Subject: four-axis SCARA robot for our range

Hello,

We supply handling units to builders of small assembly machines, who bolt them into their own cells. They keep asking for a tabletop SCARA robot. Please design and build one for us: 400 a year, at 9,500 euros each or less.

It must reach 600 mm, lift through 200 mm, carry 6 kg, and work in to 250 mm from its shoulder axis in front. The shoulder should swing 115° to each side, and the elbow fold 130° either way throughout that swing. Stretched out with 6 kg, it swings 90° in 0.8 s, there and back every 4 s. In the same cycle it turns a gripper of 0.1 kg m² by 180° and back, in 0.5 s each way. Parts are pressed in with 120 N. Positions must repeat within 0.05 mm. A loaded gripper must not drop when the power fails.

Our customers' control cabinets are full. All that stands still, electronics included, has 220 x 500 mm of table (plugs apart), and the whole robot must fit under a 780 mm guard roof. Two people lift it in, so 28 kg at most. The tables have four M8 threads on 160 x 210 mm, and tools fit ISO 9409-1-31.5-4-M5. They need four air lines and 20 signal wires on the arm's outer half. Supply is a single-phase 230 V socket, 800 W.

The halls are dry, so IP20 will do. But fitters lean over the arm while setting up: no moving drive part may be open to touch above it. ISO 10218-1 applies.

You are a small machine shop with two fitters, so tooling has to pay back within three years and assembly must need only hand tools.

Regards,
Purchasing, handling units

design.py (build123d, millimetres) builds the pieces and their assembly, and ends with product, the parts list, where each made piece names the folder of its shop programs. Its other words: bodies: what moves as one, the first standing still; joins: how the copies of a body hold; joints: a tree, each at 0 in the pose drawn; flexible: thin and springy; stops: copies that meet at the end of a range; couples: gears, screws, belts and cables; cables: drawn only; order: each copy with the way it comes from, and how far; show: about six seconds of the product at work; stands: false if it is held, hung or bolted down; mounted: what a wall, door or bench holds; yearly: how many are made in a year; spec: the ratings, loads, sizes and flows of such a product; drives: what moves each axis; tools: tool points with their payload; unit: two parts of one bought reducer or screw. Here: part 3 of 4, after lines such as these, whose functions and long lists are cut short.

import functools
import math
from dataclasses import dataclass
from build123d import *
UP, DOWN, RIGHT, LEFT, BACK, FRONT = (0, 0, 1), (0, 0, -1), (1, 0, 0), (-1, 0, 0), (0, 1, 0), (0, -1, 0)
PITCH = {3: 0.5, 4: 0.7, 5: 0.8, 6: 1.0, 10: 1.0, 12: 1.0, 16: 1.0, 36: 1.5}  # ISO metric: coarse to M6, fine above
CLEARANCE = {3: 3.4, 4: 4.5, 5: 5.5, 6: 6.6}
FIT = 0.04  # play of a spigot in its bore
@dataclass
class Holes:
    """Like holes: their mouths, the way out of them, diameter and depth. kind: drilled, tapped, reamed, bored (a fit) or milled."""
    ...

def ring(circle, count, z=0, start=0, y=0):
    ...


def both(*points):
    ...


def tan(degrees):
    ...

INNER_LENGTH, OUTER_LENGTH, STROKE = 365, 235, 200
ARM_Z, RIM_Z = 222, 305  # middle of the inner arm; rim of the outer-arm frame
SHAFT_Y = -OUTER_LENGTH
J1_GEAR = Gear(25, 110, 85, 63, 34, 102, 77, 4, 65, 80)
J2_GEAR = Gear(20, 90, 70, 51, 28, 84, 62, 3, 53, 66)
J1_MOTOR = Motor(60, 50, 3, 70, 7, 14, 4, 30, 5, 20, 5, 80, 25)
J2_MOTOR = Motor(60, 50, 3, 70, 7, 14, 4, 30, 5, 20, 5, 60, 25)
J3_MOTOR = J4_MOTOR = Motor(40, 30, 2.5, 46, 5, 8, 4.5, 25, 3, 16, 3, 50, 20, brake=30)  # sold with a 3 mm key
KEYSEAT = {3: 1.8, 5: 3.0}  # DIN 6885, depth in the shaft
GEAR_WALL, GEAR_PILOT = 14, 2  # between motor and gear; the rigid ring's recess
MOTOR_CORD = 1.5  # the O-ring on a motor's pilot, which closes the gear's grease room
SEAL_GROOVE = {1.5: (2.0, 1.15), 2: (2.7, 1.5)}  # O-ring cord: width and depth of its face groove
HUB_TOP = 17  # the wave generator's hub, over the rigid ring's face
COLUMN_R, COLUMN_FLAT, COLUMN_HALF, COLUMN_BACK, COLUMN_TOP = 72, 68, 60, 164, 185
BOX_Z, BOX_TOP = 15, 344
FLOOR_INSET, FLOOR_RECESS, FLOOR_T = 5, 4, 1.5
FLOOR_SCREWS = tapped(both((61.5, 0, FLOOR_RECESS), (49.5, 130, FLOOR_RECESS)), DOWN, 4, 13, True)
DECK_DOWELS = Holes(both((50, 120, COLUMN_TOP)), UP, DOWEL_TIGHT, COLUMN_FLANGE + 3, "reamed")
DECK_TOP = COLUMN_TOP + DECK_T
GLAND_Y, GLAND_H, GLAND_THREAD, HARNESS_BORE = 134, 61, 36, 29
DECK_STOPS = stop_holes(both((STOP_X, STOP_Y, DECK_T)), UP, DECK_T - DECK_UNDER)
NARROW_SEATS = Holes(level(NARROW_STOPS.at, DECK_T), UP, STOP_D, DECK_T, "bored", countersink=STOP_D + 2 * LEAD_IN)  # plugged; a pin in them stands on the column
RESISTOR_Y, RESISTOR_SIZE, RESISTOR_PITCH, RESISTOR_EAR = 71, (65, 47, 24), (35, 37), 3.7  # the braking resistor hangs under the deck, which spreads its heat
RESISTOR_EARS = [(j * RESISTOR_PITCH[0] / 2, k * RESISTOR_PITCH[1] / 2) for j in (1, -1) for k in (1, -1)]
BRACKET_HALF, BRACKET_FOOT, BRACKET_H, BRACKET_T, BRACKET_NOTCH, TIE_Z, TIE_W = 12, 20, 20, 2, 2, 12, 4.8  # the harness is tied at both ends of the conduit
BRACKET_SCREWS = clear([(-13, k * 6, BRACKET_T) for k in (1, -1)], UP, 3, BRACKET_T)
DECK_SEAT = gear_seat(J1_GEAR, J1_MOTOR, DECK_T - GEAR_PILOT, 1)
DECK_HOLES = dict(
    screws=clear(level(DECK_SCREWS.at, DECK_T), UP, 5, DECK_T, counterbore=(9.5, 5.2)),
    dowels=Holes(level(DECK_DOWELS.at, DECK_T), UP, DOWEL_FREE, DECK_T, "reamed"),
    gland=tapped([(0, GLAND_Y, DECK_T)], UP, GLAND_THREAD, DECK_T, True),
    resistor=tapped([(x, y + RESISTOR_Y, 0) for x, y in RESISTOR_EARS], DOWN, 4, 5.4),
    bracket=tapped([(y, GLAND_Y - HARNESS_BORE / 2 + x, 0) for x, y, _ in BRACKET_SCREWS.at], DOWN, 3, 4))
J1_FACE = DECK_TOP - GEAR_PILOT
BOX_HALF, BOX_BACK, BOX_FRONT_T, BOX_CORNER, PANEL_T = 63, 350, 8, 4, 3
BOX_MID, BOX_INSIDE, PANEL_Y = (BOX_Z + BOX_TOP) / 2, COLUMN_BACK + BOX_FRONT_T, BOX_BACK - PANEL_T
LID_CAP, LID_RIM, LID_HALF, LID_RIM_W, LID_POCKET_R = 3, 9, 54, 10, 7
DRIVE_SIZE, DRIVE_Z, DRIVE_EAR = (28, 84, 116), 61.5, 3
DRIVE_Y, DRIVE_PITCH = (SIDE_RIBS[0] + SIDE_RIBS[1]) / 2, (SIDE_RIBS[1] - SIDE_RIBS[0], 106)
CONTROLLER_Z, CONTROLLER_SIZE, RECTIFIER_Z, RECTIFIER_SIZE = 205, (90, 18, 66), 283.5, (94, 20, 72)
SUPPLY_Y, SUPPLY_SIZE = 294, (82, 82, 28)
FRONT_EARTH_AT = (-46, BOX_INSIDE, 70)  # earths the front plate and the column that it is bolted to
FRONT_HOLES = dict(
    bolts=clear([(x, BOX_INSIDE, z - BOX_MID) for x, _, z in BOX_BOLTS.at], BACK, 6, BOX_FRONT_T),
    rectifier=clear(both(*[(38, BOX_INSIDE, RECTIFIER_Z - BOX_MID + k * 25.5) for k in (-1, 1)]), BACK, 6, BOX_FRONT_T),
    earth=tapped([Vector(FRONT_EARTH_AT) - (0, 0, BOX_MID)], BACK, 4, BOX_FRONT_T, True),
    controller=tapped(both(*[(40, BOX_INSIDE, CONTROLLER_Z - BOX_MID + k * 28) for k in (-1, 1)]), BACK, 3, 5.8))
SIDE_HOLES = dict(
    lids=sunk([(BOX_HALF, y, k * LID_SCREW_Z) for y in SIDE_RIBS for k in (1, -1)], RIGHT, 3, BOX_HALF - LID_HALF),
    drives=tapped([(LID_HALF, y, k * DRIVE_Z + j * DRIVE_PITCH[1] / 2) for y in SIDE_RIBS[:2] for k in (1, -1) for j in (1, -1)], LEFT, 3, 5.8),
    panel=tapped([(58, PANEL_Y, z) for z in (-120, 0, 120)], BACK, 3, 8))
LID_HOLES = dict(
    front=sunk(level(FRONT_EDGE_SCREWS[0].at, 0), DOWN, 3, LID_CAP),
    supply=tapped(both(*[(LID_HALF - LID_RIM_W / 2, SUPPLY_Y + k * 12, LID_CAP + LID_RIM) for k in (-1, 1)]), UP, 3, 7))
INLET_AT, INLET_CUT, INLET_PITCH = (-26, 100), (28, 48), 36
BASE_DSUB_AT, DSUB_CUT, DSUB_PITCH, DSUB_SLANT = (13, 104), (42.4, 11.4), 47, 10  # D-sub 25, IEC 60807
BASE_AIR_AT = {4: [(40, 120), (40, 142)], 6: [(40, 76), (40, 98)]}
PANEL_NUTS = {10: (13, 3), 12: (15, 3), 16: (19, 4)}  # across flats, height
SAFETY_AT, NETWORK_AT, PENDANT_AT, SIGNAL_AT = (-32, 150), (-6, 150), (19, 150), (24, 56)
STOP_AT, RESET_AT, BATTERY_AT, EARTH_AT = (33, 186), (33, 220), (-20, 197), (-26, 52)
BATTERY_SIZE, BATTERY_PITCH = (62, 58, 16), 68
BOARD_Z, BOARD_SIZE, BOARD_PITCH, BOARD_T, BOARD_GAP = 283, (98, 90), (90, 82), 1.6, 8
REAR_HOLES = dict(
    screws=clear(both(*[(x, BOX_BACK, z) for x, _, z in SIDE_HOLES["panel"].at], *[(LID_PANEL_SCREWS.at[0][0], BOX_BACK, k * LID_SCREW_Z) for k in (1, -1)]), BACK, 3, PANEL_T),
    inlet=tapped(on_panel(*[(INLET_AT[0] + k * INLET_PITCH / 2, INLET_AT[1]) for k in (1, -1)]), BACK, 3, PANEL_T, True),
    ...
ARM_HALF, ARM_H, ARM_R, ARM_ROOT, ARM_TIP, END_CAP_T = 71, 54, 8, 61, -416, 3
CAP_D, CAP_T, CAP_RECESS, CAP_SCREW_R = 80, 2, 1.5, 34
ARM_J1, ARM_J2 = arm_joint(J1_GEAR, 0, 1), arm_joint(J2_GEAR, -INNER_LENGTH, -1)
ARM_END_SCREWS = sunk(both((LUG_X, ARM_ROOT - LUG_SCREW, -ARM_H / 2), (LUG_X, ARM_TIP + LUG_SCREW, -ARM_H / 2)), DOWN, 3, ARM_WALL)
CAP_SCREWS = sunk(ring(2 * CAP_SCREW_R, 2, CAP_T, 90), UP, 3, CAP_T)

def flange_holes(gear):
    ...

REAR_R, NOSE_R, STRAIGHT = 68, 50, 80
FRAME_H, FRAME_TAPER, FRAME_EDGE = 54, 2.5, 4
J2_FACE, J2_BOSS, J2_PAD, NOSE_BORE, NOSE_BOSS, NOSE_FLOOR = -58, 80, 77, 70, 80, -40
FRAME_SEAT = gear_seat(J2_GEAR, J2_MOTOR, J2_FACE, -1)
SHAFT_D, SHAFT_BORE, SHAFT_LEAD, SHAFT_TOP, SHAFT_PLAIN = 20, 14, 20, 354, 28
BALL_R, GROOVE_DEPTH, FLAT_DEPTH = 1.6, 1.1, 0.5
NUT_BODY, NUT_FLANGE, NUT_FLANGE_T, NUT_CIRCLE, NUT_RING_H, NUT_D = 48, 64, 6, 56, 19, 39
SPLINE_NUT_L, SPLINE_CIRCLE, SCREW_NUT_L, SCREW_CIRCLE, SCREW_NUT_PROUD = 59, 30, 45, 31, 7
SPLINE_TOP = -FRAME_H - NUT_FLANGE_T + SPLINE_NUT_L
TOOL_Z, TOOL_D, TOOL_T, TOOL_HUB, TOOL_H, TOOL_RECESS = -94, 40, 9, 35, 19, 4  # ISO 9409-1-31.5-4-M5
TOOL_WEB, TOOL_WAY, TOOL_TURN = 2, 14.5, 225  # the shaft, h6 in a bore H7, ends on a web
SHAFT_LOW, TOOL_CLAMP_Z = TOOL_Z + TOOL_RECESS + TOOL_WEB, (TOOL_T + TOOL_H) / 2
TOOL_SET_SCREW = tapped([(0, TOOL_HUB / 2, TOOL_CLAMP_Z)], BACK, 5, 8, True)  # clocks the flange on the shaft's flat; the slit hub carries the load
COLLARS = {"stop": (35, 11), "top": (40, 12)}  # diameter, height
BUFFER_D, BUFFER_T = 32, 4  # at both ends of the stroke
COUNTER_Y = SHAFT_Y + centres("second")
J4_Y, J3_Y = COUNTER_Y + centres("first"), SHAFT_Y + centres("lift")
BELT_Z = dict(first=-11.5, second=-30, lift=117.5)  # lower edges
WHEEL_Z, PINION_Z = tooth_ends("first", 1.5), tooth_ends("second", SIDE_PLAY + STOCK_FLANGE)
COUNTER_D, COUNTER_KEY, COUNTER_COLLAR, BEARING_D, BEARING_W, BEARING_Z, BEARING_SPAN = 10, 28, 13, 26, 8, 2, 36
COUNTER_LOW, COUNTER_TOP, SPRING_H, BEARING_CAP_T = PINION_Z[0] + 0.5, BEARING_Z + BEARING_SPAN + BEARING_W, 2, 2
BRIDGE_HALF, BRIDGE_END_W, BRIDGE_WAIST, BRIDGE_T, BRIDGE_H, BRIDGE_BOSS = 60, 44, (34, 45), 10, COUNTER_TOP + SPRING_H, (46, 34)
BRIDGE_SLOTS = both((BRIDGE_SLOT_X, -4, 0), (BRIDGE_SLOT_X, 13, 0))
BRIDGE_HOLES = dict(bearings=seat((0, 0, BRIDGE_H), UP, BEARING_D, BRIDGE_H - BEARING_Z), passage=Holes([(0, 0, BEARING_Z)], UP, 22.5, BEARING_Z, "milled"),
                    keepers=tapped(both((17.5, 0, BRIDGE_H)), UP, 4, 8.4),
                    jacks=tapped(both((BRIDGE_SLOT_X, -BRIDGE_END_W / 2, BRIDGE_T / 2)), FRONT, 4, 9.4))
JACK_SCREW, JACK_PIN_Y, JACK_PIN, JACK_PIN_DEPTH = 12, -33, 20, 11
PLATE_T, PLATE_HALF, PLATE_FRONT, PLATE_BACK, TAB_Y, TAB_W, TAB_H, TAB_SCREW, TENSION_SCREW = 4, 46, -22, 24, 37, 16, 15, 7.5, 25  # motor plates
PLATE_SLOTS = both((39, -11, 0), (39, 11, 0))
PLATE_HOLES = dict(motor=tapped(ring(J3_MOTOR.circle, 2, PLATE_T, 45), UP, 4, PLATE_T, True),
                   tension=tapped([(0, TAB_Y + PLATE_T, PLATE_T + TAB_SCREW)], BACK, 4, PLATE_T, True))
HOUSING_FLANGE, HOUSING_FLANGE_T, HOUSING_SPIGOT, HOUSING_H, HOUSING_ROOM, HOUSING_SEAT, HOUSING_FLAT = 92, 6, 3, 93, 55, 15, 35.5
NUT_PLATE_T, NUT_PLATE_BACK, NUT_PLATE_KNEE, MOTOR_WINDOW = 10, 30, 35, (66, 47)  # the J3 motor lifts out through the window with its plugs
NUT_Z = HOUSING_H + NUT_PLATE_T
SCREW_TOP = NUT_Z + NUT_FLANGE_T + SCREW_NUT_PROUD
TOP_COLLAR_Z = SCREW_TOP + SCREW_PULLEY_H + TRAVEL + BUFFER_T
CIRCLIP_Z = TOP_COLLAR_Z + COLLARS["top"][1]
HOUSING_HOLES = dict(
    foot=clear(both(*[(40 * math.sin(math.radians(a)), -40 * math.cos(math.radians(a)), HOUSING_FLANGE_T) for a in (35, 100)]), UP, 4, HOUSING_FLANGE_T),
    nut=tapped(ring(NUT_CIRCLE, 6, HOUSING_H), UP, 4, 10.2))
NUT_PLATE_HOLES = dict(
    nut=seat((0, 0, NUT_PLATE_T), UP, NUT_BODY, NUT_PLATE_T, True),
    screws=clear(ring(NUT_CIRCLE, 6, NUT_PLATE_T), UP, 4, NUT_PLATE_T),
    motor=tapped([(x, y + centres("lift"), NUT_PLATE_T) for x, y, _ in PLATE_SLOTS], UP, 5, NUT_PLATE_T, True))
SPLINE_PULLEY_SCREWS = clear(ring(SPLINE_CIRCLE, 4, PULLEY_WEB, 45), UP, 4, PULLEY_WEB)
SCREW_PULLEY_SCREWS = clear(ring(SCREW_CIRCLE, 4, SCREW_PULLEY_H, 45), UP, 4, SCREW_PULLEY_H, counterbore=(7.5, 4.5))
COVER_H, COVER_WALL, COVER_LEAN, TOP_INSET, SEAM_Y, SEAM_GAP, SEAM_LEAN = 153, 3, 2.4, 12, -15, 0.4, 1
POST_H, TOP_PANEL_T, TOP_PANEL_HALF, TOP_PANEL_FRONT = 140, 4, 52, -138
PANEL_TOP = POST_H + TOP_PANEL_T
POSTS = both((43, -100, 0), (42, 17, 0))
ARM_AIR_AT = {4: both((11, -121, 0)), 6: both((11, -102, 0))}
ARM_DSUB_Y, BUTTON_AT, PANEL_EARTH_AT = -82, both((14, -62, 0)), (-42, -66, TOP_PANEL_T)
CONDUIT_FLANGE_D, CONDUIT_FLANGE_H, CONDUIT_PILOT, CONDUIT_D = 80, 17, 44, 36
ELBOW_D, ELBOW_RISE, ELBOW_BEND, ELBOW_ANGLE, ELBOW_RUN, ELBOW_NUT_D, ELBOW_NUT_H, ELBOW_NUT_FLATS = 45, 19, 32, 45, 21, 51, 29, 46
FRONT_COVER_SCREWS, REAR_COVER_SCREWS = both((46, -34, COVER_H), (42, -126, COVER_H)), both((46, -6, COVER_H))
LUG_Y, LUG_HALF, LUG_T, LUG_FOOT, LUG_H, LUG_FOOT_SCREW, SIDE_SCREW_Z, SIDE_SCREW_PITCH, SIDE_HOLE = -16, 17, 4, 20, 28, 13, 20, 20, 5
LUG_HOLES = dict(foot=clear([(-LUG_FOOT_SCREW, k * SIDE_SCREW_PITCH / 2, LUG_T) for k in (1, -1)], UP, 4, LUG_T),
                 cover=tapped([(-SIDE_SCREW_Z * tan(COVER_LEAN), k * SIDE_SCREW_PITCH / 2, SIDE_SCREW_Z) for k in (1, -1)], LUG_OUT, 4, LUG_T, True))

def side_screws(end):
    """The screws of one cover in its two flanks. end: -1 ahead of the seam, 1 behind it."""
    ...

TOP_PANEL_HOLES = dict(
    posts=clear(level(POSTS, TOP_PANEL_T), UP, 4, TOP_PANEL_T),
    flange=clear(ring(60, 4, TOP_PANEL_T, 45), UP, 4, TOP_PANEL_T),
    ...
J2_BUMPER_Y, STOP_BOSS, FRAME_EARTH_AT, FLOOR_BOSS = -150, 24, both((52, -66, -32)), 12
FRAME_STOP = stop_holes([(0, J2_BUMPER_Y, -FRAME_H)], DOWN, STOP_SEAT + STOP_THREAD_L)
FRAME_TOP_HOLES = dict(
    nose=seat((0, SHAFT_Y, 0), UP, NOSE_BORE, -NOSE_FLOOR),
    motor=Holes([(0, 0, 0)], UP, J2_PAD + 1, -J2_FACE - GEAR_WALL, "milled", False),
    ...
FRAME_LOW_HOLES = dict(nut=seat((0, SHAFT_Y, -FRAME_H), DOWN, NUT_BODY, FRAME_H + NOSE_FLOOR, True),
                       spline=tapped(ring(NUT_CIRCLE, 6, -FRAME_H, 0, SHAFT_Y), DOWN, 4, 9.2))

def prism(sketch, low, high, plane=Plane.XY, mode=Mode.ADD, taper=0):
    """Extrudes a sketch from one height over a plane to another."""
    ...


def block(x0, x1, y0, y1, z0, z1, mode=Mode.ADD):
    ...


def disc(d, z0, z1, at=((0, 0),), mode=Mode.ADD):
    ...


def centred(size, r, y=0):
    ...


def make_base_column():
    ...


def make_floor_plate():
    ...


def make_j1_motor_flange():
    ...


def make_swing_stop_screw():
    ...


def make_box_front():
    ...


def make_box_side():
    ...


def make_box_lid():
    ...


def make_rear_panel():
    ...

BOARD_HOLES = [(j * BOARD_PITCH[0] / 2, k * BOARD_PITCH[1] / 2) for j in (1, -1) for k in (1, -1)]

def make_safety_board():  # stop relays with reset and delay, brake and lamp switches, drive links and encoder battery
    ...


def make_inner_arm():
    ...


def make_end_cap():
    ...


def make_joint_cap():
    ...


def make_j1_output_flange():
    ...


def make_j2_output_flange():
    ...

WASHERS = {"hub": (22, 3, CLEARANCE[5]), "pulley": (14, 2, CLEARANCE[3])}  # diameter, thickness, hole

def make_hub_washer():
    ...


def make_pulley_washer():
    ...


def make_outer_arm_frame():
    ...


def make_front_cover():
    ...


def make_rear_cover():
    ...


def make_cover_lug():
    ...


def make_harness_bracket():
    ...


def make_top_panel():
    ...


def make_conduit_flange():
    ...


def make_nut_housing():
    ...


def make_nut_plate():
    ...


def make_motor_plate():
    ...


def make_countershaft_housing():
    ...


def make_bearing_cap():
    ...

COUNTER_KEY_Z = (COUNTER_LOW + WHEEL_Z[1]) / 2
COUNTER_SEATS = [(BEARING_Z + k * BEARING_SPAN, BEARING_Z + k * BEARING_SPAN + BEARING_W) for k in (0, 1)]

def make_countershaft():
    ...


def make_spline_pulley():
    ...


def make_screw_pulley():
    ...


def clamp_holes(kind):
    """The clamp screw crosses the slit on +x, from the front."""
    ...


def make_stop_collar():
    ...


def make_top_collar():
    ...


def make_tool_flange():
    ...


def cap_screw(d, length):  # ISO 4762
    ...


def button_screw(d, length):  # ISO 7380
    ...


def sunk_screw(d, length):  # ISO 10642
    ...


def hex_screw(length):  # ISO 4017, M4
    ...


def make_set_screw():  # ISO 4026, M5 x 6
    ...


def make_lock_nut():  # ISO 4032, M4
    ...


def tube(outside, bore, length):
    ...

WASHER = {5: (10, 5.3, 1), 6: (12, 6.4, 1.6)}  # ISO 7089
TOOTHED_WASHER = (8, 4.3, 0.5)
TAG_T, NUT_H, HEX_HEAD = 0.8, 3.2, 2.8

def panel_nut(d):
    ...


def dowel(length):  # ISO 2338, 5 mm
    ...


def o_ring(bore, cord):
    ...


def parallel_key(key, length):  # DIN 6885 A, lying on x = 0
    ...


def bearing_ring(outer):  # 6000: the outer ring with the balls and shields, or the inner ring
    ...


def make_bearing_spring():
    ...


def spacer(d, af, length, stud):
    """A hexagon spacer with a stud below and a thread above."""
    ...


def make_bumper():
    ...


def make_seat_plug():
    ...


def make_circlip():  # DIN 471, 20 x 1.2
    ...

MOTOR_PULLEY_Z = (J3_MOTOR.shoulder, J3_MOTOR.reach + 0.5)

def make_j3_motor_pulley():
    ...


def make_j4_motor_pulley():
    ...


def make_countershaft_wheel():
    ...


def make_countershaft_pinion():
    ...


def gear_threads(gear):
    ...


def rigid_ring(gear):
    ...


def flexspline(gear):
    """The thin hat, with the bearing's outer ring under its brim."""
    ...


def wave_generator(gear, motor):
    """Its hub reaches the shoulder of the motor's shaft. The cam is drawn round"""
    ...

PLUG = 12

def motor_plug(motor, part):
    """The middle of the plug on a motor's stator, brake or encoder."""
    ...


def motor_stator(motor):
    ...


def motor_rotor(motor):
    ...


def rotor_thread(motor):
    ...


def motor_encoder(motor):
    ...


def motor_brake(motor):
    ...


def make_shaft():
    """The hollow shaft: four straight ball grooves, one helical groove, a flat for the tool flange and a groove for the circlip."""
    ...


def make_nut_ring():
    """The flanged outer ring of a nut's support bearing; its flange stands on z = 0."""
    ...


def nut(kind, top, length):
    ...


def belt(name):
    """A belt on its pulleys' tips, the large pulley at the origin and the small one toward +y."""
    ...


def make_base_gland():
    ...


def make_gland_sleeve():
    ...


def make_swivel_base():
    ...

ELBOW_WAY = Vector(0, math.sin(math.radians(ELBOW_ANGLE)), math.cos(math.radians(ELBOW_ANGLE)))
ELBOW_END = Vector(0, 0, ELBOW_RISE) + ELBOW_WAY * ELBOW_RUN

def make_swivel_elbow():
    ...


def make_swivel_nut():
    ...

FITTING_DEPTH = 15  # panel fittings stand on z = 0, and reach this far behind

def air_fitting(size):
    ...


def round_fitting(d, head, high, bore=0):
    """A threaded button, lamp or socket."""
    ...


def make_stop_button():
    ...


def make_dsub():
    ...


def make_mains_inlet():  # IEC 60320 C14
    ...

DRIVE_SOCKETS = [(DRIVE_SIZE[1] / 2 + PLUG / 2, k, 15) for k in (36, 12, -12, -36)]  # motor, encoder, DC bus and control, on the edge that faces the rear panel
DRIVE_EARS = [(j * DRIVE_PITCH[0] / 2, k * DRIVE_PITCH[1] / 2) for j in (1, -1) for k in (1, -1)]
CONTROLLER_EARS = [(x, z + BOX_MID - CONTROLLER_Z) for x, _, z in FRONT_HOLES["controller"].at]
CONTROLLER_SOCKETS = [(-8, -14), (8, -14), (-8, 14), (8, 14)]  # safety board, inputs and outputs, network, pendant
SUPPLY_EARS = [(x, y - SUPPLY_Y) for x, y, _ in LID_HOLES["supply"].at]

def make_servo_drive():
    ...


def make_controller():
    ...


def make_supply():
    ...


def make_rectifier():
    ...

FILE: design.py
def make_braking_resistor():
    length, width, high = RESISTOR_SIZE
    with BuildPart() as part:
        prism(centred((length, width), 2), 0, RESISTOR_EAR)
        prism(centred((length, 27), 2), RESISTOR_EAR, high)
        disc(CLEARANCE[4], 0, RESISTOR_EAR, RESISTOR_EARS, Mode.SUBTRACT)
    return part.part


def make_battery():
    """A closed well with its lid outside: the cells are changed one at a time, with the mains off and the box shut."""
    with BuildPart() as part:
        prism(centred((BATTERY_SIZE[0] + 4, BATTERY_PITCH + 8), 3), 0, 2)
        prism(centred(BATTERY_SIZE[:2], 2), -BATTERY_SIZE[2], 4)
        prism(centred((16, 3), 1, 22), 2.5, 4, mode=Mode.SUBTRACT)
        disc(CLEARANCE[3], 0, 2, [(0, k * BATTERY_PITCH / 2) for k in (1, -1)], Mode.SUBTRACT)
    return part.part


def make_cable_tie():
    """Round the harness and the waist of its bracket."""
    r, waist, strap = HARNESS_BORE / 2, BRACKET_HALF - BRACKET_NOTCH, 1.2
    a = 2 * math.atan(waist / r)
    x, y = r - r * math.cos(a), r * math.sin(a)
    with BuildSketch(mode=Mode.PRIVATE) as bundle:
        with BuildLine():
            Polyline((x, y), (0, waist), (-BRACKET_T, waist), (-BRACKET_T, -waist), (0, -waist), (x, -y))
            ThreePointArc((x, -y), (2 * r, 0), (x, y))
        make_face()
    with BuildPart() as tie:
        prism(offset(bundle.sketch, strap, mode=Mode.PRIVATE), TIE_Z - TIE_W / 2, TIE_Z + TIE_W / 2)
        block(-BRACKET_T - 5, -BRACKET_T - 0.5, -3, 3, TIE_Z - 3.5, TIE_Z + 3.5)
        prism(bundle.sketch, 0, BRACKET_H, mode=Mode.SUBTRACT)
    return tie.part


def make_earth_tag():
    with BuildPart() as tag:
        disc(8, 0, TAG_T)
        block(-2, 2, -12, 0, 0, TAG_T)
        block(-2, 2, -14, -8, 0, 4)
        disc(4.3, 0, TAG_T, mode=Mode.SUBTRACT)
    return tag.part


# ---- Where the pieces stand
TURNED_OVER = Rot(0, 180, 0)
DECK, BOX, ARM, OUTER = Pos(0, 0, COLUMN_TOP), Pos(0, 0, BOX_MID), Pos(0, 0, ARM_Z), Pos(0, -INNER_LENGTH, RIM_Z)
BOX_SIDES = [BOX, BOX * TURNED_OVER]
LIDS = [side * Pos(0, 0, BOX_Z - BOX_MID) for side in BOX_SIDES]
J1_AT, J2_AT = Pos(0, 0, J1_FACE), OUTER * Pos(0, 0, J2_FACE) * TURNED_OVER
J1_FLANGE, J2_FLANGE = J1_AT * Pos(0, 0, J1_GEAR.height), J2_AT * Pos(0, 0, J2_GEAR.height)
J1_MOTOR_AT, J2_MOTOR_AT = J1_AT * Pos(0, 0, -GEAR_WALL), J2_AT * Pos(0, 0, -GEAR_WALL)

J3_MOTOR_AT, J4_MOTOR_AT = OUTER * Pos(0, J3_Y, NUT_Z) * Rot(0, 0, -90), OUTER * Pos(0, J4_Y, PLATE_T) * TURNED_OVER
MOTOR_PLATES = [OUTER * Pos(0, J3_Y, NUT_Z + PLATE_T) * TURNED_OVER, OUTER * Pos(0, J4_Y, 0) * Rot(0, 0, 180)]
CAPS = [ARM * Pos(0, 0, ARM_H / 2 - CAP_RECESS), ARM * Pos(0, -INNER_LENGTH, CAP_RECESS - ARM_H / 2) * TURNED_OVER]
NOSE, COUNTER = OUTER * Pos(0, SHAFT_Y, 0), OUTER * Pos(0, COUNTER_Y, 0)
SPLINE_AT, SCREW_AT, NUT_PLATE = NOSE * Pos(0, 0, -FRAME_H) * TURNED_OVER, NOSE * Pos(0, 0, NUT_Z), NOSE * Pos(0, 0, HOUSING_H)
TOOL = NOSE * Pos(0, 0, TOOL_Z) * Rot(0, 0, TOOL_TURN)
COLLAR_AT = dict(stop=NOSE * Pos(0, 0, TOOL_Z + TOOL_H) * Rot(0, 0, -110), top=NOSE * Pos(0, 0, TOP_COLLAR_Z))
BUFFERS = [COLLAR_AT["top"] * Pos(0, 0, -BUFFER_T), COLLAR_AT["stop"] * Pos(0, 0, COLLARS["stop"][1])]
LUGS = [OUTER * Pos(k * (REAR_R - COVER_WALL), LUG_Y, 0) * Rot(0, 0, 90 - 90 * k) for k in (1, -1)]
TOP_PANEL, PORTS = OUTER * Pos(0, 0, POST_H), OUTER * Pos(0, 0, PANEL_TOP)
BRACKETS = [place * TURNED_OVER * Pos(-HARNESS_BORE / 2, 0, 0) for place in (DECK * Pos(0, GLAND_Y, 0) * Rot(0, 0, -90), TOP_PANEL * Rot(0, 0, 90))]
SWIVEL = PORTS * Pos(0, 0, CONDUIT_FLANGE_H)
STOP_SEATS = [DECK * Pos(p) for p in DECK_STOPS["seat"].at + NARROW_SEATS.at]
BUMPERS = STOP_SEATS[:2] + [OUTER * Pos(FRAME_STOP["seat"].at[0]) * TURNED_OVER]
GLAND, RESISTOR = Pos(0, GLAND_Y, DECK_TOP), DECK * Pos(0, RESISTOR_Y, 0) * TURNED_OVER


def facing(point, out, along=RIGHT):
    return Location(Plane(point, x_dir=along, z_dir=out))


def outside_rear(place):
    return facing((place[0], BOX_BACK, place[1]), BACK)


def inside_rear(place):
    return facing((place[0], PANEL_Y, place[1]), FRONT)


DRIVES = [facing((k * LID_HALF, DRIVE_Y, BOX_MID + j * DRIVE_Z), (-k, 0, 0), BACK) for j in (-1, 1) for k in (1, -1)]  # J1, J2, J3, J4
CONTROLLER, RECTIFIER = facing((0, BOX_INSIDE, CONTROLLER_Z), BACK), facing((0, BOX_INSIDE, RECTIFIER_Z), BACK)
SUPPLY = LIDS[0] * Pos(0, SUPPLY_Y, LID_CAP + LID_RIM)
BOARD = inside_rear((0, BOARD_Z)) * Pos(0, 0, BOARD_GAP)
DSUBS = [outside_rear(BASE_DSUB_AT) * Rot(0, 0, 90), PORTS * Pos(0, ARM_DSUB_Y, 0)]
SIGNALS = outside_rear(SIGNAL_AT)
EARTH_POINTS = [inside_rear(EARTH_AT), facing(FRONT_EARTH_AT, BACK) * Rot(0, 0, 90), *[OUTER * Pos(p) for p in FRAME_EARTH_AT], TOP_PANEL * Pos(*PANEL_EARTH_AT[:2]) * TURNED_OVER]
# On the rear panel's earth screw the inlet's earth has a nut to itself; the leads to the outer arm and to the column lie under the second.
EARTH_TAGS = [*[EARTH_POINTS[0] * Pos(0, 0, TOOTHED_WASHER[2] + z) * Rot(0, 0, turn) for z, turn in ((0, 180), (TAG_T + NUT_H, 90), (2 * TAG_T + NUT_H, -90))],
              *[p * Pos(0, 0, TOOTHED_WASHER[2]) for p in EARTH_POINTS[1:]]]


def heads(place, holes, lift=0):
    """Where the heads of the screws in these holes bear."""
    sink = holes.counterbore[1] if holes.counterbore else 0
    return [place * Location(Plane(p, z_dir=holes.out)) * Pos(0, 0, lift - sink) for p in holes.at]


def far_heads(place, holes, lift=0):
    """The same for screws that enter at the other end."""
    return [head * Pos(0, 0, -holes.depth - lift) * TURNED_OVER for head in heads(place, holes)]


def spots(place, points, z):
    return [place * Pos(p[0], p[1], z) for p in points]


def nut_seats(rear, top=()):
    """Behind the rear panel and under the top panel, at these fittings."""
    return [*map(inside_rear, rear), *[p * TURNED_OVER for p in spots(TOP_PANEL, top, 0)]]


def key_place(motor):
    return Pos(motor.shaft / 2 - KEYSEAT[motor.key], 0, (motor.shoulder + motor.reach) / 2)


def behind_flange(place, motor, count, start=45):
    return [head * TURNED_OVER for head in spots(place, ring(motor.circle, count, 0, start), -motor.flange)]


if __name__ == "__main__":
    box_side, box_lid, end_cap, joint_cap, cover_lug, motor_plate = make_box_side(), make_box_lid(), make_end_cap(), make_joint_cap(), make_cover_lug(), make_motor_plate()
    hub_washer, pulley_washer, bumper, servo_drive, dsub, nut_ring = make_hub_washer(), make_pulley_washer(), make_bumper(), make_servo_drive(), make_dsub(), make_nut_ring()
    small_air, large_air, m12_socket, earth_tag = air_fitting(4), air_fitting(6), round_fitting(12, 16, 12, 8), make_earth_tag()
    post, board_spacer, set_screw, lock_nut = spacer(4, 10, POST_H - NOSE_FLOOR, 7), spacer(3, 5.5, BOARD_GAP, PANEL_T), make_set_screw(), make_lock_nut()
    harness_bracket, cable_tie, jack_screw = make_harness_bracket(), make_cable_tie(), spacer(3, 4.8, 5, 5)
    outer_race, inner_race, motor_post = bearing_ring(True), bearing_ring(False), spacer(5, 10, -NOSE_FLOOR, 7)
    stop_pin, seat_plug = make_swing_stop_screw(), make_seat_plug()
    pulley_ends = [*[p * Pos(0, 0, MOTOR_PULLEY_Z[1]) for p in (J3_MOTOR_AT, J4_MOTOR_AT)], COUNTER * Pos(0, 0, PINION_Z[0]) * TURNED_OVER]
    slot_seats = [*spots(COUNTER, BRIDGE_SLOTS, BRIDGE_T), *spots(OUTER * Pos(0, J3_Y, NUT_Z), PLATE_SLOTS, PLATE_T), *spots(OUTER * Pos(0, J4_Y, 0), PLATE_SLOTS, PLATE_T)]
    j3_tab, j4_tab = heads(MOTOR_PLATES[0], PLATE_HOLES["tension"])[0], far_heads(MOTOR_PLATES[1], PLATE_HOLES["tension"])[0]
    j3_gap, j4_gap = TAB_Y + PLATE_T - NUT_PLATE_BACK, J4_Y - TAB_Y - COUNTER_Y - BRIDGE_BOSS[1] / 2
    jack_seats, jack_gap = heads(COUNTER, BRIDGE_HOLES["jacks"]), -JACK_PIN_Y - 2.5 - BRIDGE_END_W / 2
    assembly = Compound(children=[
        Location() * make_base_column(),  # Base column-1
        Pos(0, 0, FLOOR_RECESS - FLOOR_T) * make_floor_plate(),  # Floor plate-1
        *[p * button_screw(4, 8) for p in heads(Location(), FLOOR_SCREWS, FLOOR_T)],  # Floor screw
        *[p * dowel(14) for p in heads(Location(), DECK_DOWELS, -8)],  # Deck dowel
        DECK * make_j1_motor_flange(),  # J1 motor flange-1
        *[p * cap_screw(5, 12) for p in heads(DECK, DECK_HOLES["screws"])],  # Deck screw
        *[p * bumper for p in BUMPERS],  # Swing stop
        *[p * stop_pin for p in BUMPERS],  # Swing stop screw
        *[p * seat_plug for p in STOP_SEATS[2:]],  # Seat plug
        RESISTOR * make_braking_resistor(),  # Braking resistor-1
        *[p * cap_screw(4, 8) for p in spots(RESISTOR, RESISTOR_EARS, RESISTOR_EAR)],  # Resistor screw
        GLAND * make_base_gland(),  # Base gland-1
        GLAND * make_gland_sleeve(),  # Gland sleeve-1
        *[p * harness_bracket for p in BRACKETS],  # Harness bracket
        *[p * button_screw(3, 5) for bracket in BRACKETS for p in heads(bracket, BRACKET_SCREWS)],  # Bracket screw
        *[p * cable_tie for p in BRACKETS],  # Cable tie
        J1_MOTOR_AT * motor_stator(J1_MOTOR),  # J1 motor-1
        J1_MOTOR_AT * motor_rotor(J1_MOTOR),  # J1 rotor-1
        J1_MOTOR_AT * motor_encoder(J1_MOTOR),  # J1 encoder-1
        *[p * cap_screw(4, 14) for p in behind_flange(J1_MOTOR_AT, J1_MOTOR, 4)],  # J1 motor screw
        *[p * Pos(0, 0, SEAL_GROOVE[MOTOR_CORD][1] / 2) * o_ring(J1_MOTOR.pilot, MOTOR_CORD) for p in (J1_MOTOR_AT, J2_MOTOR_AT)],  # Motor seal
        J1_AT * Pos(0, 0, -0.4) * o_ring(J1_GEAR.ring_seal, 1.5),  # J1 ring seal-1
        J1_AT * rigid_ring(J1_GEAR),  # J1 rigid ring-1
        J1_AT * flexspline(J1_GEAR),  # J1 flexspline-1
        J1_AT * wave_generator(J1_GEAR, J1_MOTOR),  # J1 wave generator-1
        *[p * cap_screw(4, 20) for p in heads(DECK, DECK_SEAT["ring_screws"])],  # J1 ring screw
        *[p * key_place(J1_MOTOR) * parallel_key(J1_MOTOR.key, J1_MOTOR.key_length) for p in (J1_MOTOR_AT, J2_MOTOR_AT)],  # Hub key
        *[p * Pos(0, 0, HUB_TOP) * hub_washer for p in (J1_AT, J2_AT)],  # Hub washer
        *[p * Pos(0, 0, HUB_TOP + WASHERS["hub"][1]) * cap_screw(5, 12) for p in (J1_AT, J2_AT)],  # Hub screw
        J1_FLANGE * Pos(0, 0, 0.5) * o_ring(J1_GEAR.flange_seal, 2),  # J1 flange seal-1
        J1_FLANGE * make_j1_output_flange(),  # J1 output flange-1
        *[p * cap_screw(4, 20) for p in heads(J1_FLANGE, flange_holes(J1_GEAR)["gear"])],  # J1 flange screw
        *[heads(p, flange_holes(J1_GEAR)["dowel"], -7)[0] * dowel(14) for p in (J1_FLANGE, J2_FLANGE)],  # Arm dowel
        BOX * make_box_front(),  # Box front-1
        *[p * cap_screw(6, 16) for p in heads(BOX, FRONT_HOLES["bolts"])],  # Box bolt
        *[p * box_lid for p in LIDS],  # Box lid
        *[p * sunk_screw(3, 10) for lid in LIDS for p in heads(lid, LID_HOLES["front"])],  # Lid screw
        *[p * box_side for p in BOX_SIDES],  # Box side
        *[p * sunk_screw(3, 16) for side in BOX_SIDES for p in heads(side, SIDE_HOLES["lids"])],  # Side screw
        *[p * servo_drive for p in DRIVES],  # Servo drive
        *[p * cap_screw(3, 8) for drive in DRIVES for p in spots(drive, DRIVE_EARS, DRIVE_EAR)],  # Drive screw
        RECTIFIER * make_rectifier(),  # Rectifier-1
        *[p * tube(*WASHER[6]) for p in far_heads(BOX, FRONT_HOLES["rectifier"])],  # Rectifier washer
        *[p * cap_screw(6, 20) for p in far_heads(BOX, FRONT_HOLES["rectifier"], WASHER[6][2])],  # Rectifier screw
        CONTROLLER * make_controller(),  # Motion controller-1
        *[p * cap_screw(3, 8) for p in spots(CONTROLLER, CONTROLLER_EARS, DRIVE_EAR)],  # Controller screw
        SUPPLY * make_supply(),  # Logic supply-1
        *[p * cap_screw(3, 8) for p in spots(SUPPLY, SUPPLY_EARS, DRIVE_EAR)],  # Supply screw
        BOX * make_rear_panel(),  # Rear panel-1
        *[p * button_screw(3, 8) for p in heads(BOX, REAR_HOLES["screws"])],  # Rear panel screw
        outside_rear(INLET_AT) * make_mains_inlet(),  # Mains inlet-1
        *[p * button_screw(3, 6) for p in heads(BOX, REAR_HOLES["inlet"], 2)],  # Inlet screw
        outside_rear(SAFETY_AT) * m12_socket,  # Safety socket-1
        outside_rear(NETWORK_AT) * m12_socket,  # Network socket-1
        outside_rear(PENDANT_AT) * m12_socket,  # Pendant socket-1
        SIGNALS * dsub,  # Signal socket-1
        outside_rear(STOP_AT) * make_stop_button(),  # Stop button-1
        outside_rear(RESET_AT) * round_fitting(12, 15, 9),  # Reset button-1
        outside_rear(BATTERY_AT) * make_battery(),  # Encoder battery-1
        *[p * button_screw(3, 6) for p in heads(BOX, REAR_HOLES["battery"], 2)],  # Battery screw
        *[p * board_spacer for p in spots(BOARD, BOARD_HOLES, -BOARD_GAP)],  # Board spacer
        BOARD * make_safety_board(),  # Safety board-1
        *[p * button_screw(3, 6) for p in spots(BOARD, BOARD_HOLES, BOARD_T)],  # Board screw
        outside_rear(EARTH_AT) * button_screw(4, 14),  # Panel earth screw-1
        *[p * tube(*TOOTHED_WASHER) for p in EARTH_POINTS],  # Earth washer
        *[p * earth_tag for p in EARTH_TAGS],  # Earth tag
        *[p * Pos(0, 0, TAG_T) * lock_nut for p in EARTH_TAGS[:3:2]],  # Earth nut
        *[p * Pos(0, 0, TAG_T) * button_screw(4, 8) for p in EARTH_TAGS[3:]],  # Earth screw
        *[p * dsub for p in DSUBS],  # User socket
        *[p * jack_screw for d in [*DSUBS, SIGNALS] for p in spots(d, both((DSUB_PITCH / 2, 0, 0)), 1)],  # User socket screw
        *[p * small_air for p in [*map(outside_rear, BASE_AIR_AT[4]), *spots(PORTS, ARM_AIR_AT[4], 0)]],  # Small air fitting
        *[p * large_air for p in [*map(outside_rear, BASE_AIR_AT[6]), *spots(PORTS, ARM_AIR_AT[6], 0)]],  # Large air fitting
        *[p * panel_nut(10) for p in nut_seats(BASE_AIR_AT[4], ARM_AIR_AT[4])],  # Small panel nut
        *[p * panel_nut(12) for p in nut_seats([*BASE_AIR_AT[6], SAFETY_AT, NETWORK_AT, PENDANT_AT, RESET_AT], ARM_AIR_AT[6] + BUTTON_AT)],  # Panel nut
        inside_rear(STOP_AT) * panel_nut(16),  # Stop button nut-1
        ARM * make_inner_arm(),  # Inner arm-1
        *[p * cap_screw(5, 12) for end in (ARM_J1, ARM_J2) for p in heads(ARM, end["screws"])],  # Arm screw
        *[p * joint_cap for p in CAPS],  # Joint cap
        *[p * sunk_screw(3, 8) for cap in CAPS for p in heads(cap, CAP_SCREWS)],  # Joint cap screw
        *[ARM * p * end_cap for p in (Pos(0, ARM_ROOT, 0), Pos(0, ARM_TIP, 0) * Rot(0, 0, 180))],  # End cap
        *[p * sunk_screw(3, 12) for p in heads(ARM, ARM_END_SCREWS)],  # End cap screw
        J2_FLANGE * make_j2_output_flange(),  # J2 output flange-1
        J2_FLANGE * Pos(0, 0, 0.5) * o_ring(J2_GEAR.flange_seal, 2),  # J2 flange seal-1
        *[p * cap_screw(3, 20) for p in heads(J2_FLANGE, flange_holes(J2_GEAR)["gear"])],  # J2 flange screw
        J2_AT * flexspline(J2_GEAR),  # J2 flexspline-1
        J2_AT * rigid_ring(J2_GEAR),  # J2 rigid ring-1
        J2_AT * wave_generator(J2_GEAR, J2_MOTOR),  # J2 wave generator-1
        J2_AT * Pos(0, 0, -0.4) * o_ring(J2_GEAR.ring_seal, 1.5),  # J2 ring seal-1
        OUTER * make_outer_arm_frame(),  # Outer arm frame-1
        *[p * cap_screw(3, 20) for p in heads(OUTER, FRAME_SEAT["ring_screws"])],  # J2 ring screw
        J2_MOTOR_AT * motor_stator(J2_MOTOR),  # J2 motor-1
        J2_MOTOR_AT * motor_rotor(J2_MOTOR),  # J2 rotor-1
        J2_MOTOR_AT * motor_encoder(J2_MOTOR),  # J2 encoder-1
        *[p * cap_screw(4, 14) for p in behind_flange(J2_MOTOR_AT, J2_MOTOR, 4)],  # J2 motor screw
        SPLINE_AT * nut_ring,  # Spline nut ring-1
        SPLINE_AT * nut("spline", NUT_FLANGE_T, SPLINE_NUT_L),  # Spline nut-1
        *[p * button_screw(4, 14) for p in heads(OUTER, FRAME_LOW_HOLES["spline"], NUT_FLANGE_T)],  # Spline ring screw
        NOSE * Pos(0, 0, SPLINE_TOP) * make_spline_pulley(),  # Spline pulley-1
        *[p * cap_screw(4, 12) for p in heads(NOSE * Pos(0, 0, SPLINE_TOP), SPLINE_PULLEY_SCREWS)],  # Spline pulley screw
        COUNTER * make_countershaft_housing(),  # Countershaft housing-1
        *[COUNTER * Pos(0, 0, z) * outer_race for z, _ in COUNTER_SEATS],  # Bearing outer ring
        *[COUNTER * Pos(0, 0, z) * inner_race for z, _ in COUNTER_SEATS],  # Bearing inner ring
        COUNTER * Pos(0, 0, COUNTER_TOP) * make_bearing_spring(),  # Bearing spring-1
        COUNTER * Pos(0, 0, BRIDGE_H) * make_bearing_cap(),  # Bearing cap-1
        *[p * button_screw(4, 8) for p in heads(COUNTER, BRIDGE_HOLES["keepers"], BEARING_CAP_T)],  # Keeper screw
        COUNTER * make_countershaft(),  # Countershaft-1
        COUNTER * Pos(0, 0, WHEEL_Z[1]) * tube(14, COUNTER_D + FIT, BEARING_Z - WHEEL_Z[1]),  # Countershaft spacer-1
        COUNTER * Pos(COUNTER_D / 2 - KEYSEAT[3], 0, COUNTER_KEY_Z) * parallel_key(3, COUNTER_KEY),  # Countershaft key-1
        COUNTER * make_countershaft_wheel(),  # Countershaft wheel-1
        COUNTER * make_countershaft_pinion(),  # Countershaft pinion-1
        *[p * dowel(JACK_PIN) for p in heads(OUTER, FRAME_TOP_HOLES["pins"], -JACK_PIN_DEPTH)],  # Jack pin
        *[p * Pos(0, 0, jack_gap - HEX_HEAD) * hex_screw(JACK_SCREW) for p in jack_seats],  # Countershaft jack screw
        NOSE * Pos(0, 0, BELT_Z["second"]) * belt("second"),  # J4 second belt-1
        COUNTER * Pos(0, 0, BELT_Z["first"]) * belt("first"),  # J4 first belt-1
        NOSE * Pos(0, 0, BELT_Z["lift"]) * belt("lift"),  # J3 belt-1
        *[p * motor_post for p in spots(OUTER, FRAME_TOP_HOLES["plate"].at, NOSE_FLOOR)],  # Motor post
        *[p * motor_plate for p in MOTOR_PLATES],  # Motor plate
        *[p * tube(*WASHER[5]) for p in slot_seats],  # Slot washer
        *[p * Pos(0, 0, WASHER[5][2]) * cap_screw(5, 20) for p in slot_seats[:4]],  # Countershaft housing screw
        *[p * Pos(0, 0, WASHER[5][2]) * cap_screw(5, 12) for p in slot_seats[4:]],  # Motor plate screw
        j3_tab * Pos(0, 0, TENSION_SCREW - j3_gap) * hex_screw(TENSION_SCREW),  # J3 tension screw-1
        j4_tab * Pos(0, 0, TENSION_SCREW - j4_gap) * hex_screw(TENSION_SCREW),  # J4 tension screw-1
        *[p * lock_nut for p in (j3_tab, j4_tab, *jack_seats)],  # Lock nut
        J4_MOTOR_AT * motor_stator(J4_MOTOR),  # J4 motor-1
        J4_MOTOR_AT * motor_rotor(J4_MOTOR),  # J4 rotor-1
        J4_MOTOR_AT * motor_brake(J4_MOTOR),  # J4 brake-1
        J4_MOTOR_AT * motor_encoder(J4_MOTOR),  # J4 encoder-1
        J4_MOTOR_AT * make_j4_motor_pulley(),  # J4 motor pulley-1
        J3_MOTOR_AT * motor_stator(J3_MOTOR),  # J3 motor-1
        J3_MOTOR_AT * motor_rotor(J3_MOTOR),  # J3 rotor-1
        J3_MOTOR_AT * motor_brake(J3_MOTOR),  # J3 brake-1
        J3_MOTOR_AT * motor_encoder(J3_MOTOR),  # J3 encoder-1
        J3_MOTOR_AT * make_j3_motor_pulley(),  # J3 motor pulley-1
        *[p * cap_screw(4, 10) for plate in MOTOR_PLATES for p in heads(plate, PLATE_HOLES["motor"], J3_MOTOR.flange)],  # Small motor screw
        *[p * key_place(J3_MOTOR) * parallel_key(J3_MOTOR.key, J3_MOTOR.key_length) for p in (J3_MOTOR_AT, J4_MOTOR_AT)],  # Pulley key
        *[p * pulley_washer for p in pulley_ends],  # Pulley washer
        *[p * Pos(0, 0, WASHERS["pulley"][1]) * cap_screw(3, 8) for p in pulley_ends],  # Pulley screw
        NOSE * make_nut_housing(),  # Nut housing-1
        *[p * cap_screw(4, 14) for p in heads(NOSE, HOUSING_HOLES["foot"])],  # Nut housing screw
        NUT_PLATE * make_nut_plate(),  # Nut plate-1
        SCREW_AT * nut_ring,  # Screw nut ring-1
        SCREW_AT * nut("screw", NUT_FLANGE_T + SCREW_NUT_PROUD, SCREW_NUT_L),  # Screw nut-1
        *[p * cap_screw(4, 25) for p in heads(NUT_PLATE, NUT_PLATE_HOLES["screws"], NUT_FLANGE_T)],  # Screw ring screw
        NOSE * Pos(0, 0, SCREW_TOP) * make_screw_pulley(),  # Screw pulley-1
        *[p * cap_screw(4, 16) for p in heads(NOSE * Pos(0, 0, SCREW_TOP), SCREW_PULLEY_SCREWS)],  # Screw pulley screw
        NOSE * Pos(0, 0, SHAFT_LOW) * make_shaft(),  # Shaft-1
        *[p * tube(BUFFER_D, SHAFT_D - 0.5, BUFFER_T) for p in BUFFERS],  # Stroke buffer
        COLLAR_AT["top"] * make_top_collar(),  # Top collar-1
        COLLAR_AT["stop"] * make_stop_collar(),  # Stop collar-1
        NOSE * Pos(0, 0, CIRCLIP_Z) * make_circlip(),  # Shaft circlip-1
        *[heads(p, clamp_holes(kind)["shank"])[0] * cap_screw(4, 12) for kind, p in (("top", COLLAR_AT["top"]), ("stop", COLLAR_AT["stop"]), ("tool", TOOL))],  # Collar screw
        TOOL * make_tool_flange(),  # Tool flange-1
        heads(TOOL, TOOL_SET_SCREW, SHAFT_D / 2 - FLAT_DEPTH + 6 - TOOL_HUB / 2)[0] * set_screw,  # Tool set screw-1
        *[p * cover_lug for p in LUGS],  # Cover lug
        *[p * cap_screw(4, 10) for lug in LUGS for p in heads(lug, LUG_HOLES["foot"])],  # Lug screw
        *[p * post for p in spots(OUTER, POSTS, NOSE_FLOOR)],  # Post
        TOP_PANEL * make_top_panel(),  # Top panel-1
        *[p * button_screw(4, 10) for p in heads(TOP_PANEL, TOP_PANEL_HOLES["posts"])],  # Post screw
        PORTS * Pos(BUTTON_AT[0]) * round_fitting(12, 15, 9),  # Brake button-1

        PORTS * Pos(BUTTON_AT[1]) * round_fitting(12, 15, 12),  # Status lamp-1
        PORTS * make_conduit_flange(),  # Conduit flange-1
        *[p * cap_screw(4, 10) for p in far_heads(TOP_PANEL, TOP_PANEL_HOLES["flange"])],  # Conduit flange screw
        SWIVEL * make_swivel_base(),  # Swivel base-1
        SWIVEL * make_swivel_elbow(),  # Swivel elbow-1
        SWIVEL * facing(ELBOW_END, ELBOW_WAY) * make_swivel_nut(),  # Swivel nut-1
        OUTER * make_front_cover(),  # Front cover-1
        OUTER * make_rear_cover(),  # Rear cover-1
        *[p * button_screw(4, 14) for p in spots(OUTER, FRONT_COVER_SCREWS + REAR_COVER_SCREWS, COVER_H)],  # Cover top screw
        *[heads(OUTER, h)[0] * button_screw(4, 8) for end in (-1, 1) for h in side_screws(end)],  # Cover side screw
    ])


# ---- Harness: the conduit, and the leads and tubes inside it
def route(body, d, *corners, place=Location()):
    """The stations of a cable that runs from corner to corner and bends at over three diameters' radius."""
    points = [(place * Pos(p)).position for p in corners]
    ways = [(b - a).normalized() for a, b in zip(points, points[1:])]
    stations = [(points[0], ways[0])]
    for corner, before, after in zip(points[1:], ways, ways[1:]):
        lead = 3.3 * d * tan(before.get_angle(after) / 2)
        stations += [(corner - before * lead, before), (corner + after * lead, after)] if lead > 0.5 else []
    return [[body, list(p), list(way)] for p, way in [*stations, (points[-1], ways[-1])]]


def cable(d, finish, *runs):
    return {"d": d, "finish": finish, "through": [station for run in runs for station in run]}


SWIVEL_AT = SWIVEL.position
CONDUIT_RISE_Y = -56
CONDUIT = [  # body, y, z, and the heading from the upright toward the front
    ("base swivel", GLAND_Y, DECK_TOP + GLAND_H - 21, 0), ("base swivel", GLAND_Y, DECK_TOP + GLAND_H + 8, 0), ("base swivel", 92, 348, 40), ("inner arm", CONDUIT_RISE_Y, 512, 45), ("inner arm", -200, 579, 90),
    *[("swivel", *tuple(SWIVEL_AT + ELBOW_END + ELBOW_WAY * k)[1:], 180 - ELBOW_ANGLE) for k in (ELBOW_NUT_H + 4, 6)]]
IN_ELBOW = [("swivel", *tuple(SWIVEL_AT + (0, 0, ELBOW_RISE) + ELBOW_WAY * (ELBOW_BEND * tan(ELBOW_ANGLE / 2)))[1:], 180 - ELBOW_ANGLE),
            ("swivel", SWIVEL_AT.Y, SWIVEL_AT.Z + ELBOW_RISE - ELBOW_BEND * tan(ELBOW_ANGLE / 2), 180)]
STRANDS = [p[:2] for p in ring(22.6, 11, 0, 90) + ring(9.4, 5, 0, 18)]  # where the leads lie in the conduit


def along_conduit(stations, across=0, outward=0):
    turns = [math.radians(s[3]) for s in stations]
    return [[body, [across, y + outward * math.cos(a), z + outward * math.sin(a)], [0, -math.sin(a), math.cos(a)]] for (body, y, z, _), a in zip(stations, turns)]


def strand(k, d, finish, in_box, dip, in_arm):
    """A lead from the box, up the conduit, down to the height dip in the outer arm, and on to its plug."""
    a, b = STRANDS[k]
    return cable(d, finish, route("base", d, *in_box, (a, GLAND_Y + b, in_box[-1][2]), (a, GLAND_Y + b, COLUMN_TOP)), along_conduit(CONDUIT + IN_ELBOW, a, b),
                 route("outer arm", d, (a, -b, POST_H), (a, -b, dip), *in_arm, place=OUTER))


def drive_socket(drive, which):
    return (DRIVES[drive] * Pos(DRIVE_SOCKETS[which])).position


def from_drive(drive, which, x=14):
    """From the angled plug on a drive's socket, inward to x."""
    at = drive_socket(drive, which)
    side = math.copysign(1, at.X)
    return at - (side * PLUG / 2, 0, 0), Vector(side * x, at.Y, at.Z)


def plug(place, motor, part, face, frame=OUTER):
    return (frame.inverse() * place * Pos(motor_plug(motor, part))).position + Vector(face) * PLUG / 2


# The plugs of the leads from the box stand along the top and the sides, under the top lid; those of the rear panel's own fittings along the bottom.
BOARD_PLUGS = dict(J1=(28, 39), J2=(-28, 39), J3=(10, 39), J4=(-10, 39), lift_brake=(-44, 30), roll_brake=(-44, 21), release=(-44, 11), lamp=(-44, 0), supply=(44, 29), controller=(44, 15),
                   guard=(-30, -40), battery=(-15.5, -40), pendant=(1, -40), reset=(21, -40), button=(34, -40))


def from_board(name, y):
    """From a plug of the safety board, forward to y."""
    x, z = BOARD_PLUGS[name]
    return (x, PANEL_Y - BOARD_GAP - BOARD_T, BOARD_Z + z), (x, y, BOARD_Z + z)


def air_line(k, size, n, dip, *detour):
    (x, z), (ax, ay, _) = BASE_AIR_AT[size][n], ARM_AIR_AT[size][n]
    behind = BOX_BACK - FITTING_DEPTH
    return strand(k, size, "blue plastic", [(x, behind, z), (x, behind - 13, z), (0, behind - 46, z), (0, 190, z)], dip, [*[(math.copysign(wide, ax), y, dip) for wide, y in detour], (ax, ay, dip), (ax, ay, PANEL_TOP - FITTING_DEPTH)])


def harness():
    power, signal, thin, black, grey, earth = 5.5, 5, 3.2, "orange rubber", "dark grey rubber", "yellow plastic"
    behind, bus_y, back = BOX_BACK - FITTING_DEPTH, BOX_INSIDE + RECTIFIER_SIZE[1] + 6, Vector(BACK)
    leads = [cable(CONDUIT_D, "black rubber", along_conduit(CONDUIT))]
    for which, (part, d, finish) in enumerate((("stator", power, black), ("encoder", signal, grey))):
        j1, j2, j3, j4 = (from_drive(k, which, 14 - 6 * (k > 1)) for k in range(4))
        p1, p2, p3, p4 = plug(J1_MOTOR_AT, J1_MOTOR, part, BACK, Location()), plug(J2_MOTOR_AT, J2_MOTOR, part, UP), plug(J3_MOTOR_AT, J3_MOTOR, part, BACK), plug(J4_MOTOR_AT, J4_MOTOR, part, BACK)
        lane = 141 - 11 * which
        leads += [
            cable(d, finish, route("base", d, *j1, (14, 115, j1[1].Z), p1 + back * 20, p1)),
            strand((1, 2)[which], d, finish, [*j2, (-14, 230, lane), (-14, 185, lane)], 112, [(p2.X, p2.Y, 68), p2]),
            strand((9, 8)[which], d, finish, [*j3, (8, 225, lane), (8, 182, lane)], 100 - 12 * which, [(27, -55, 78 - 14 * which), (27, -105, p3.Z), (27, p3.Y, p3.Z)]),
            strand((3, 4)[which], d, finish, [*j4, (-8, 215, lane), (-8, 182, lane)], p4.Z, [p4])]
    brake, roll_brake = plug(J3_MOTOR_AT, J3_MOTOR, "brake", BACK), plug(J4_MOTOR_AT, J4_MOTOR, "brake", BACK)
    (inlet_x, inlet_z), tag = INLET_AT, [(p * Pos(0, -14, 2)).position for p in EARTH_TAGS]
    frame_tag, bond_tag, panel_tag = (p - OUTER.position for p in tag[4:])
    resistor, supply = (RESISTOR * Pos(-20, 0, RESISTOR_SIZE[2])).position, (SUPPLY * Pos(0, 4, SUPPLY_SIZE[2] + 4)).position
    leads += [
        strand(11, 3.6, grey, [*from_board("lift_brake", 308), (-2, 308, 200), (-2, 308, 135), (-2, 190, 135)], 82, [(33, -55, 54), (33, -105, brake.Z), (brake.X + 2, brake.Y + 18, brake.Z), brake + (2, 0, 0)]),
        strand(15, 3.6, grey, [*from_board("roll_brake", 304), (-6, 304, 200), (-6, 304, 119.5), (-6, 190, 119.5)], roll_brake.Z, [roll_brake]),
        *[strand(k, thin, grey, [*from_board(name, y), (-6, y, 200), (-6, y, z), (-6, 190, z)], 117, [(p[0], p[1], 117), (p[0], p[1], PANEL_TOP - FITTING_DEPTH)])
          for k, name, y, z, p in ((12, "release", 300, 126, BUTTON_AT[0]), (13, "lamp", 296, 113, BUTTON_AT[1]))],
        strand(0, 6, grey, [(BASE_DSUB_AT[0], BOX_BACK - 12, BASE_DSUB_AT[1]), (BASE_DSUB_AT[0], 320, BASE_DSUB_AT[1]), (-6, 285, 87), (-6, 190, 87)], 110, [(0, ARM_DSUB_Y, 110), (0, ARM_DSUB_Y, PANEL_TOP - 12)]),
        air_line(6, 6, 0, 109), air_line(5, 6, 1, 109), air_line(7, 4, 0, 112, (22, -60), (22, -100)), air_line(10, 4, 1, 112, (22, -60), (22, -100)),
        strand(14, thin, earth, [tag[1], tag[1] + (11, 0, 0), (7, 310, 66), (7, 190, 66)], 75, [(45, -30, 55), (frame_tag.X, -92, 25), frame_tag - (0, 12, 0), frame_tag]),
        cable(thin, earth, route("outer arm", thin, bond_tag, bond_tag - (0, 12, 0), (bond_tag.X, -92, 25), panel_tag - (0, 11, 0), panel_tag, place=OUTER)),
        cable(thin, earth, route("base", thin, (tag[0].X, tag[0].Y, inlet_z - INLET_CUT[1] / 2), tag[0])),
        cable(thin, earth, route("base", thin, tag[2], tag[2] - (11, 0, 0), (tag[2].X - 11, 300, 58), (-20, 215, 58), (-20, tag[3].Y, tag[3].Z), tag[3])),
        cable(6.5, "black rubber", route("base", 6.5, (inlet_x, BOX_BACK - 36, inlet_z + 14), (inlet_x, 292, inlet_z + 14), (inlet_x, 292, 170), (0, 292, 230), (0, 292, 308), (0, bus_y, 308))),
        cable(4, "black rubber", route("base", 4, (inlet_x + 6, BOX_BACK - 36, inlet_z - 14), (-14, SUPPLY_Y - 4, inlet_z - 14), (SUPPLY * Pos(-14, -4, SUPPLY_SIZE[2] + 4)).position)),
        cable(4, grey, route("base", 4, supply, (0, supply.Y, 70), (50, 296, 120), (50, 296, 280), *from_board("supply", 296)[::-1])),
        cable(signal, black, route("base", signal, resistor, (resistor.X, resistor.Y, 122), (resistor.X, 222, 122), (resistor.X, 222, 240), (8, 222, 275), (8, bus_y, 275)))]
    for k, name in enumerate(("J1", "J2", "J3", "J4")):
        control, side, z = drive_socket(k, 3) + back * PLUG / 2, (1, -1)[k % 2], (258, 292)[k // 2]
        leads += [cable(signal, black, route("base", signal, (6 * side, bus_y, z), (6 * side, 235, z), *from_drive(k, 2)[::-1])),
                  cable(4, grey, route("base", 4, *from_board(name, 305), (control.X, 305, control.Z), control))]
    link, lines, net, teach = ((CONTROLLER * Pos(x, y, CONTROLLER_SIZE[1] + 6)).position for x, y in CONTROLLER_SOCKETS)
    return leads + [
        cable(4, grey, route("base", 4, *from_board("controller", 299), (0, 280, link.Z + 25), (link.X, 262, link.Z), link)),
        cable(6, grey, route("base", 6, lines, (lines.X, 250, lines.Z), (22, 314, 170), (SIGNAL_AT[0], 314, SIGNAL_AT[1]), (SIGNAL_AT[0], BOX_BACK - 12, SIGNAL_AT[1]))),
        *[cable(signal, "green rubber", route("base", signal, p, (p.X, 270, p.Z), (x, 312, z), (x, behind, z))) for p, (x, z) in ((net, NETWORK_AT), (teach, (PENDANT_AT[0] + 2.5, PENDANT_AT[1])))],
        *[cable(d, grey, route("base", d, *from_board(name, y), (x, y, z), (x, end, z)))
          for name, d, y, (x, z), end in (("guard", signal, 316, SAFETY_AT, behind), ("pendant", signal, 318, (PENDANT_AT[0] - 2.5, PENDANT_AT[1]), behind), ("reset", thin, 322, RESET_AT, behind),
                                          ("button", 4, 300, STOP_AT, BOX_BACK - 30))],
        *[cable(1.6, finish, route("base", 1.6, *from_board("battery", 324), (BATTERY_AT[0], 324, BATTERY_AT[1] + 27), (BATTERY_AT[0], BOX_BACK - BATTERY_SIZE[2], BATTERY_AT[1] + 27), place=Pos(k, 0, 0)))
          for k, finish in ((-1, "red plastic"), (1, "black plastic"))]]


# ---- The product
WHITE, BLUE, BARE, ZINC = "#e2e2e2 paint", "#075ba6 paint", "aluminium", "zinc steel"
CAST, BAR, PROFILE, SHEET = "aluminium A356", "aluminium 6061-T6", "aluminium 6063-T6", "aluminium 5052-H32"


def made(name, material, finish, **more):
    return {name: {"folder": name.lower().replace(" ", "_"), "material": material, "finish": finish, **more}}


def panel_nut_unit(d, grams):
    return unit(f"panel nut M{d} x 1, {PANEL_NUTS[d][0]} across flats", grams, "nickel", "brass", threads(Holes([(0, 0, 0)], DOWN, d, PANEL_NUTS[d][1])))


def threads(*patterns):
    return [{"male": False, "d": h.d, "pitch": PITCH[h.d], "from": list(p), "to": list(Vector(p) - Vector(h.out) * h.depth)} for h in patterns for p in h.at]


def stud(d, length, start=0):
    return [{"male": True, "d": d, "pitch": PITCH[d], "from": [0, 0, -start], "to": [0, 0, -length]}]


def spacer_threads(d, length, stud_length):
    return stud(d, stud_length) + threads(Holes([(0, 0, length)], UP, d, min(2.5 * d, length - 1.5)))


def unit(bought, grams, finish="steel", material="steel", tapped=None):
    return {"bought": bought, "grams": grams, "finish": finish, "material": material, **({"threads": tapped} if tapped else {})}


def servo(axis, motor, bought, stator, rotor, encoder):
    return {f"{axis} motor": unit(bought, stator, "black paint", "aluminium"), f"{axis} rotor": unit(bought, rotor, tapped=threads(rotor_thread(motor))),
            f"{axis} encoder": unit(bought, encoder, "dark grey plastic", "PBT-GF30")}


def reducer(axis, gear, rigid, flex, wave):
    bought = f"strain wave reducer size {gear.size}, ratio {gear.ratio}, hat type with crossed roller bearing and a long keyed hub"
    return {f"{axis} rigid ring": unit(bought, rigid, tapped=threads(gear_threads(gear)["ring"])), f"{axis} flexspline": unit(bought, flex, tapped=threads(gear_threads(gear)["outer"])),
            f"{axis} wave generator": unit(bought, wave), f"{axis} ring seal": {"bought": f"ORING {gear.ring_seal}x1.5"}, f"{axis} flange seal": {"bought": f"ORING {gear.flange_seal}x2"}}


def copies(name, last, first=1):
    return [f"{name}-{k}" for k in range(first, last + 1)]


def one(*names):
    return [f"{name}-1" for name in names]


def put(names, way=UP, travel=40):
    return {"put": [names] if isinstance(names, str) else names, "from": list(way), "travel": travel}


def group(name, *steps):
    return {"group": name, "steps": [{"put": steps[0]}, *steps[1:]]}


def wound(name, how="wound"):
    return {"put": [name], "in_place": how}
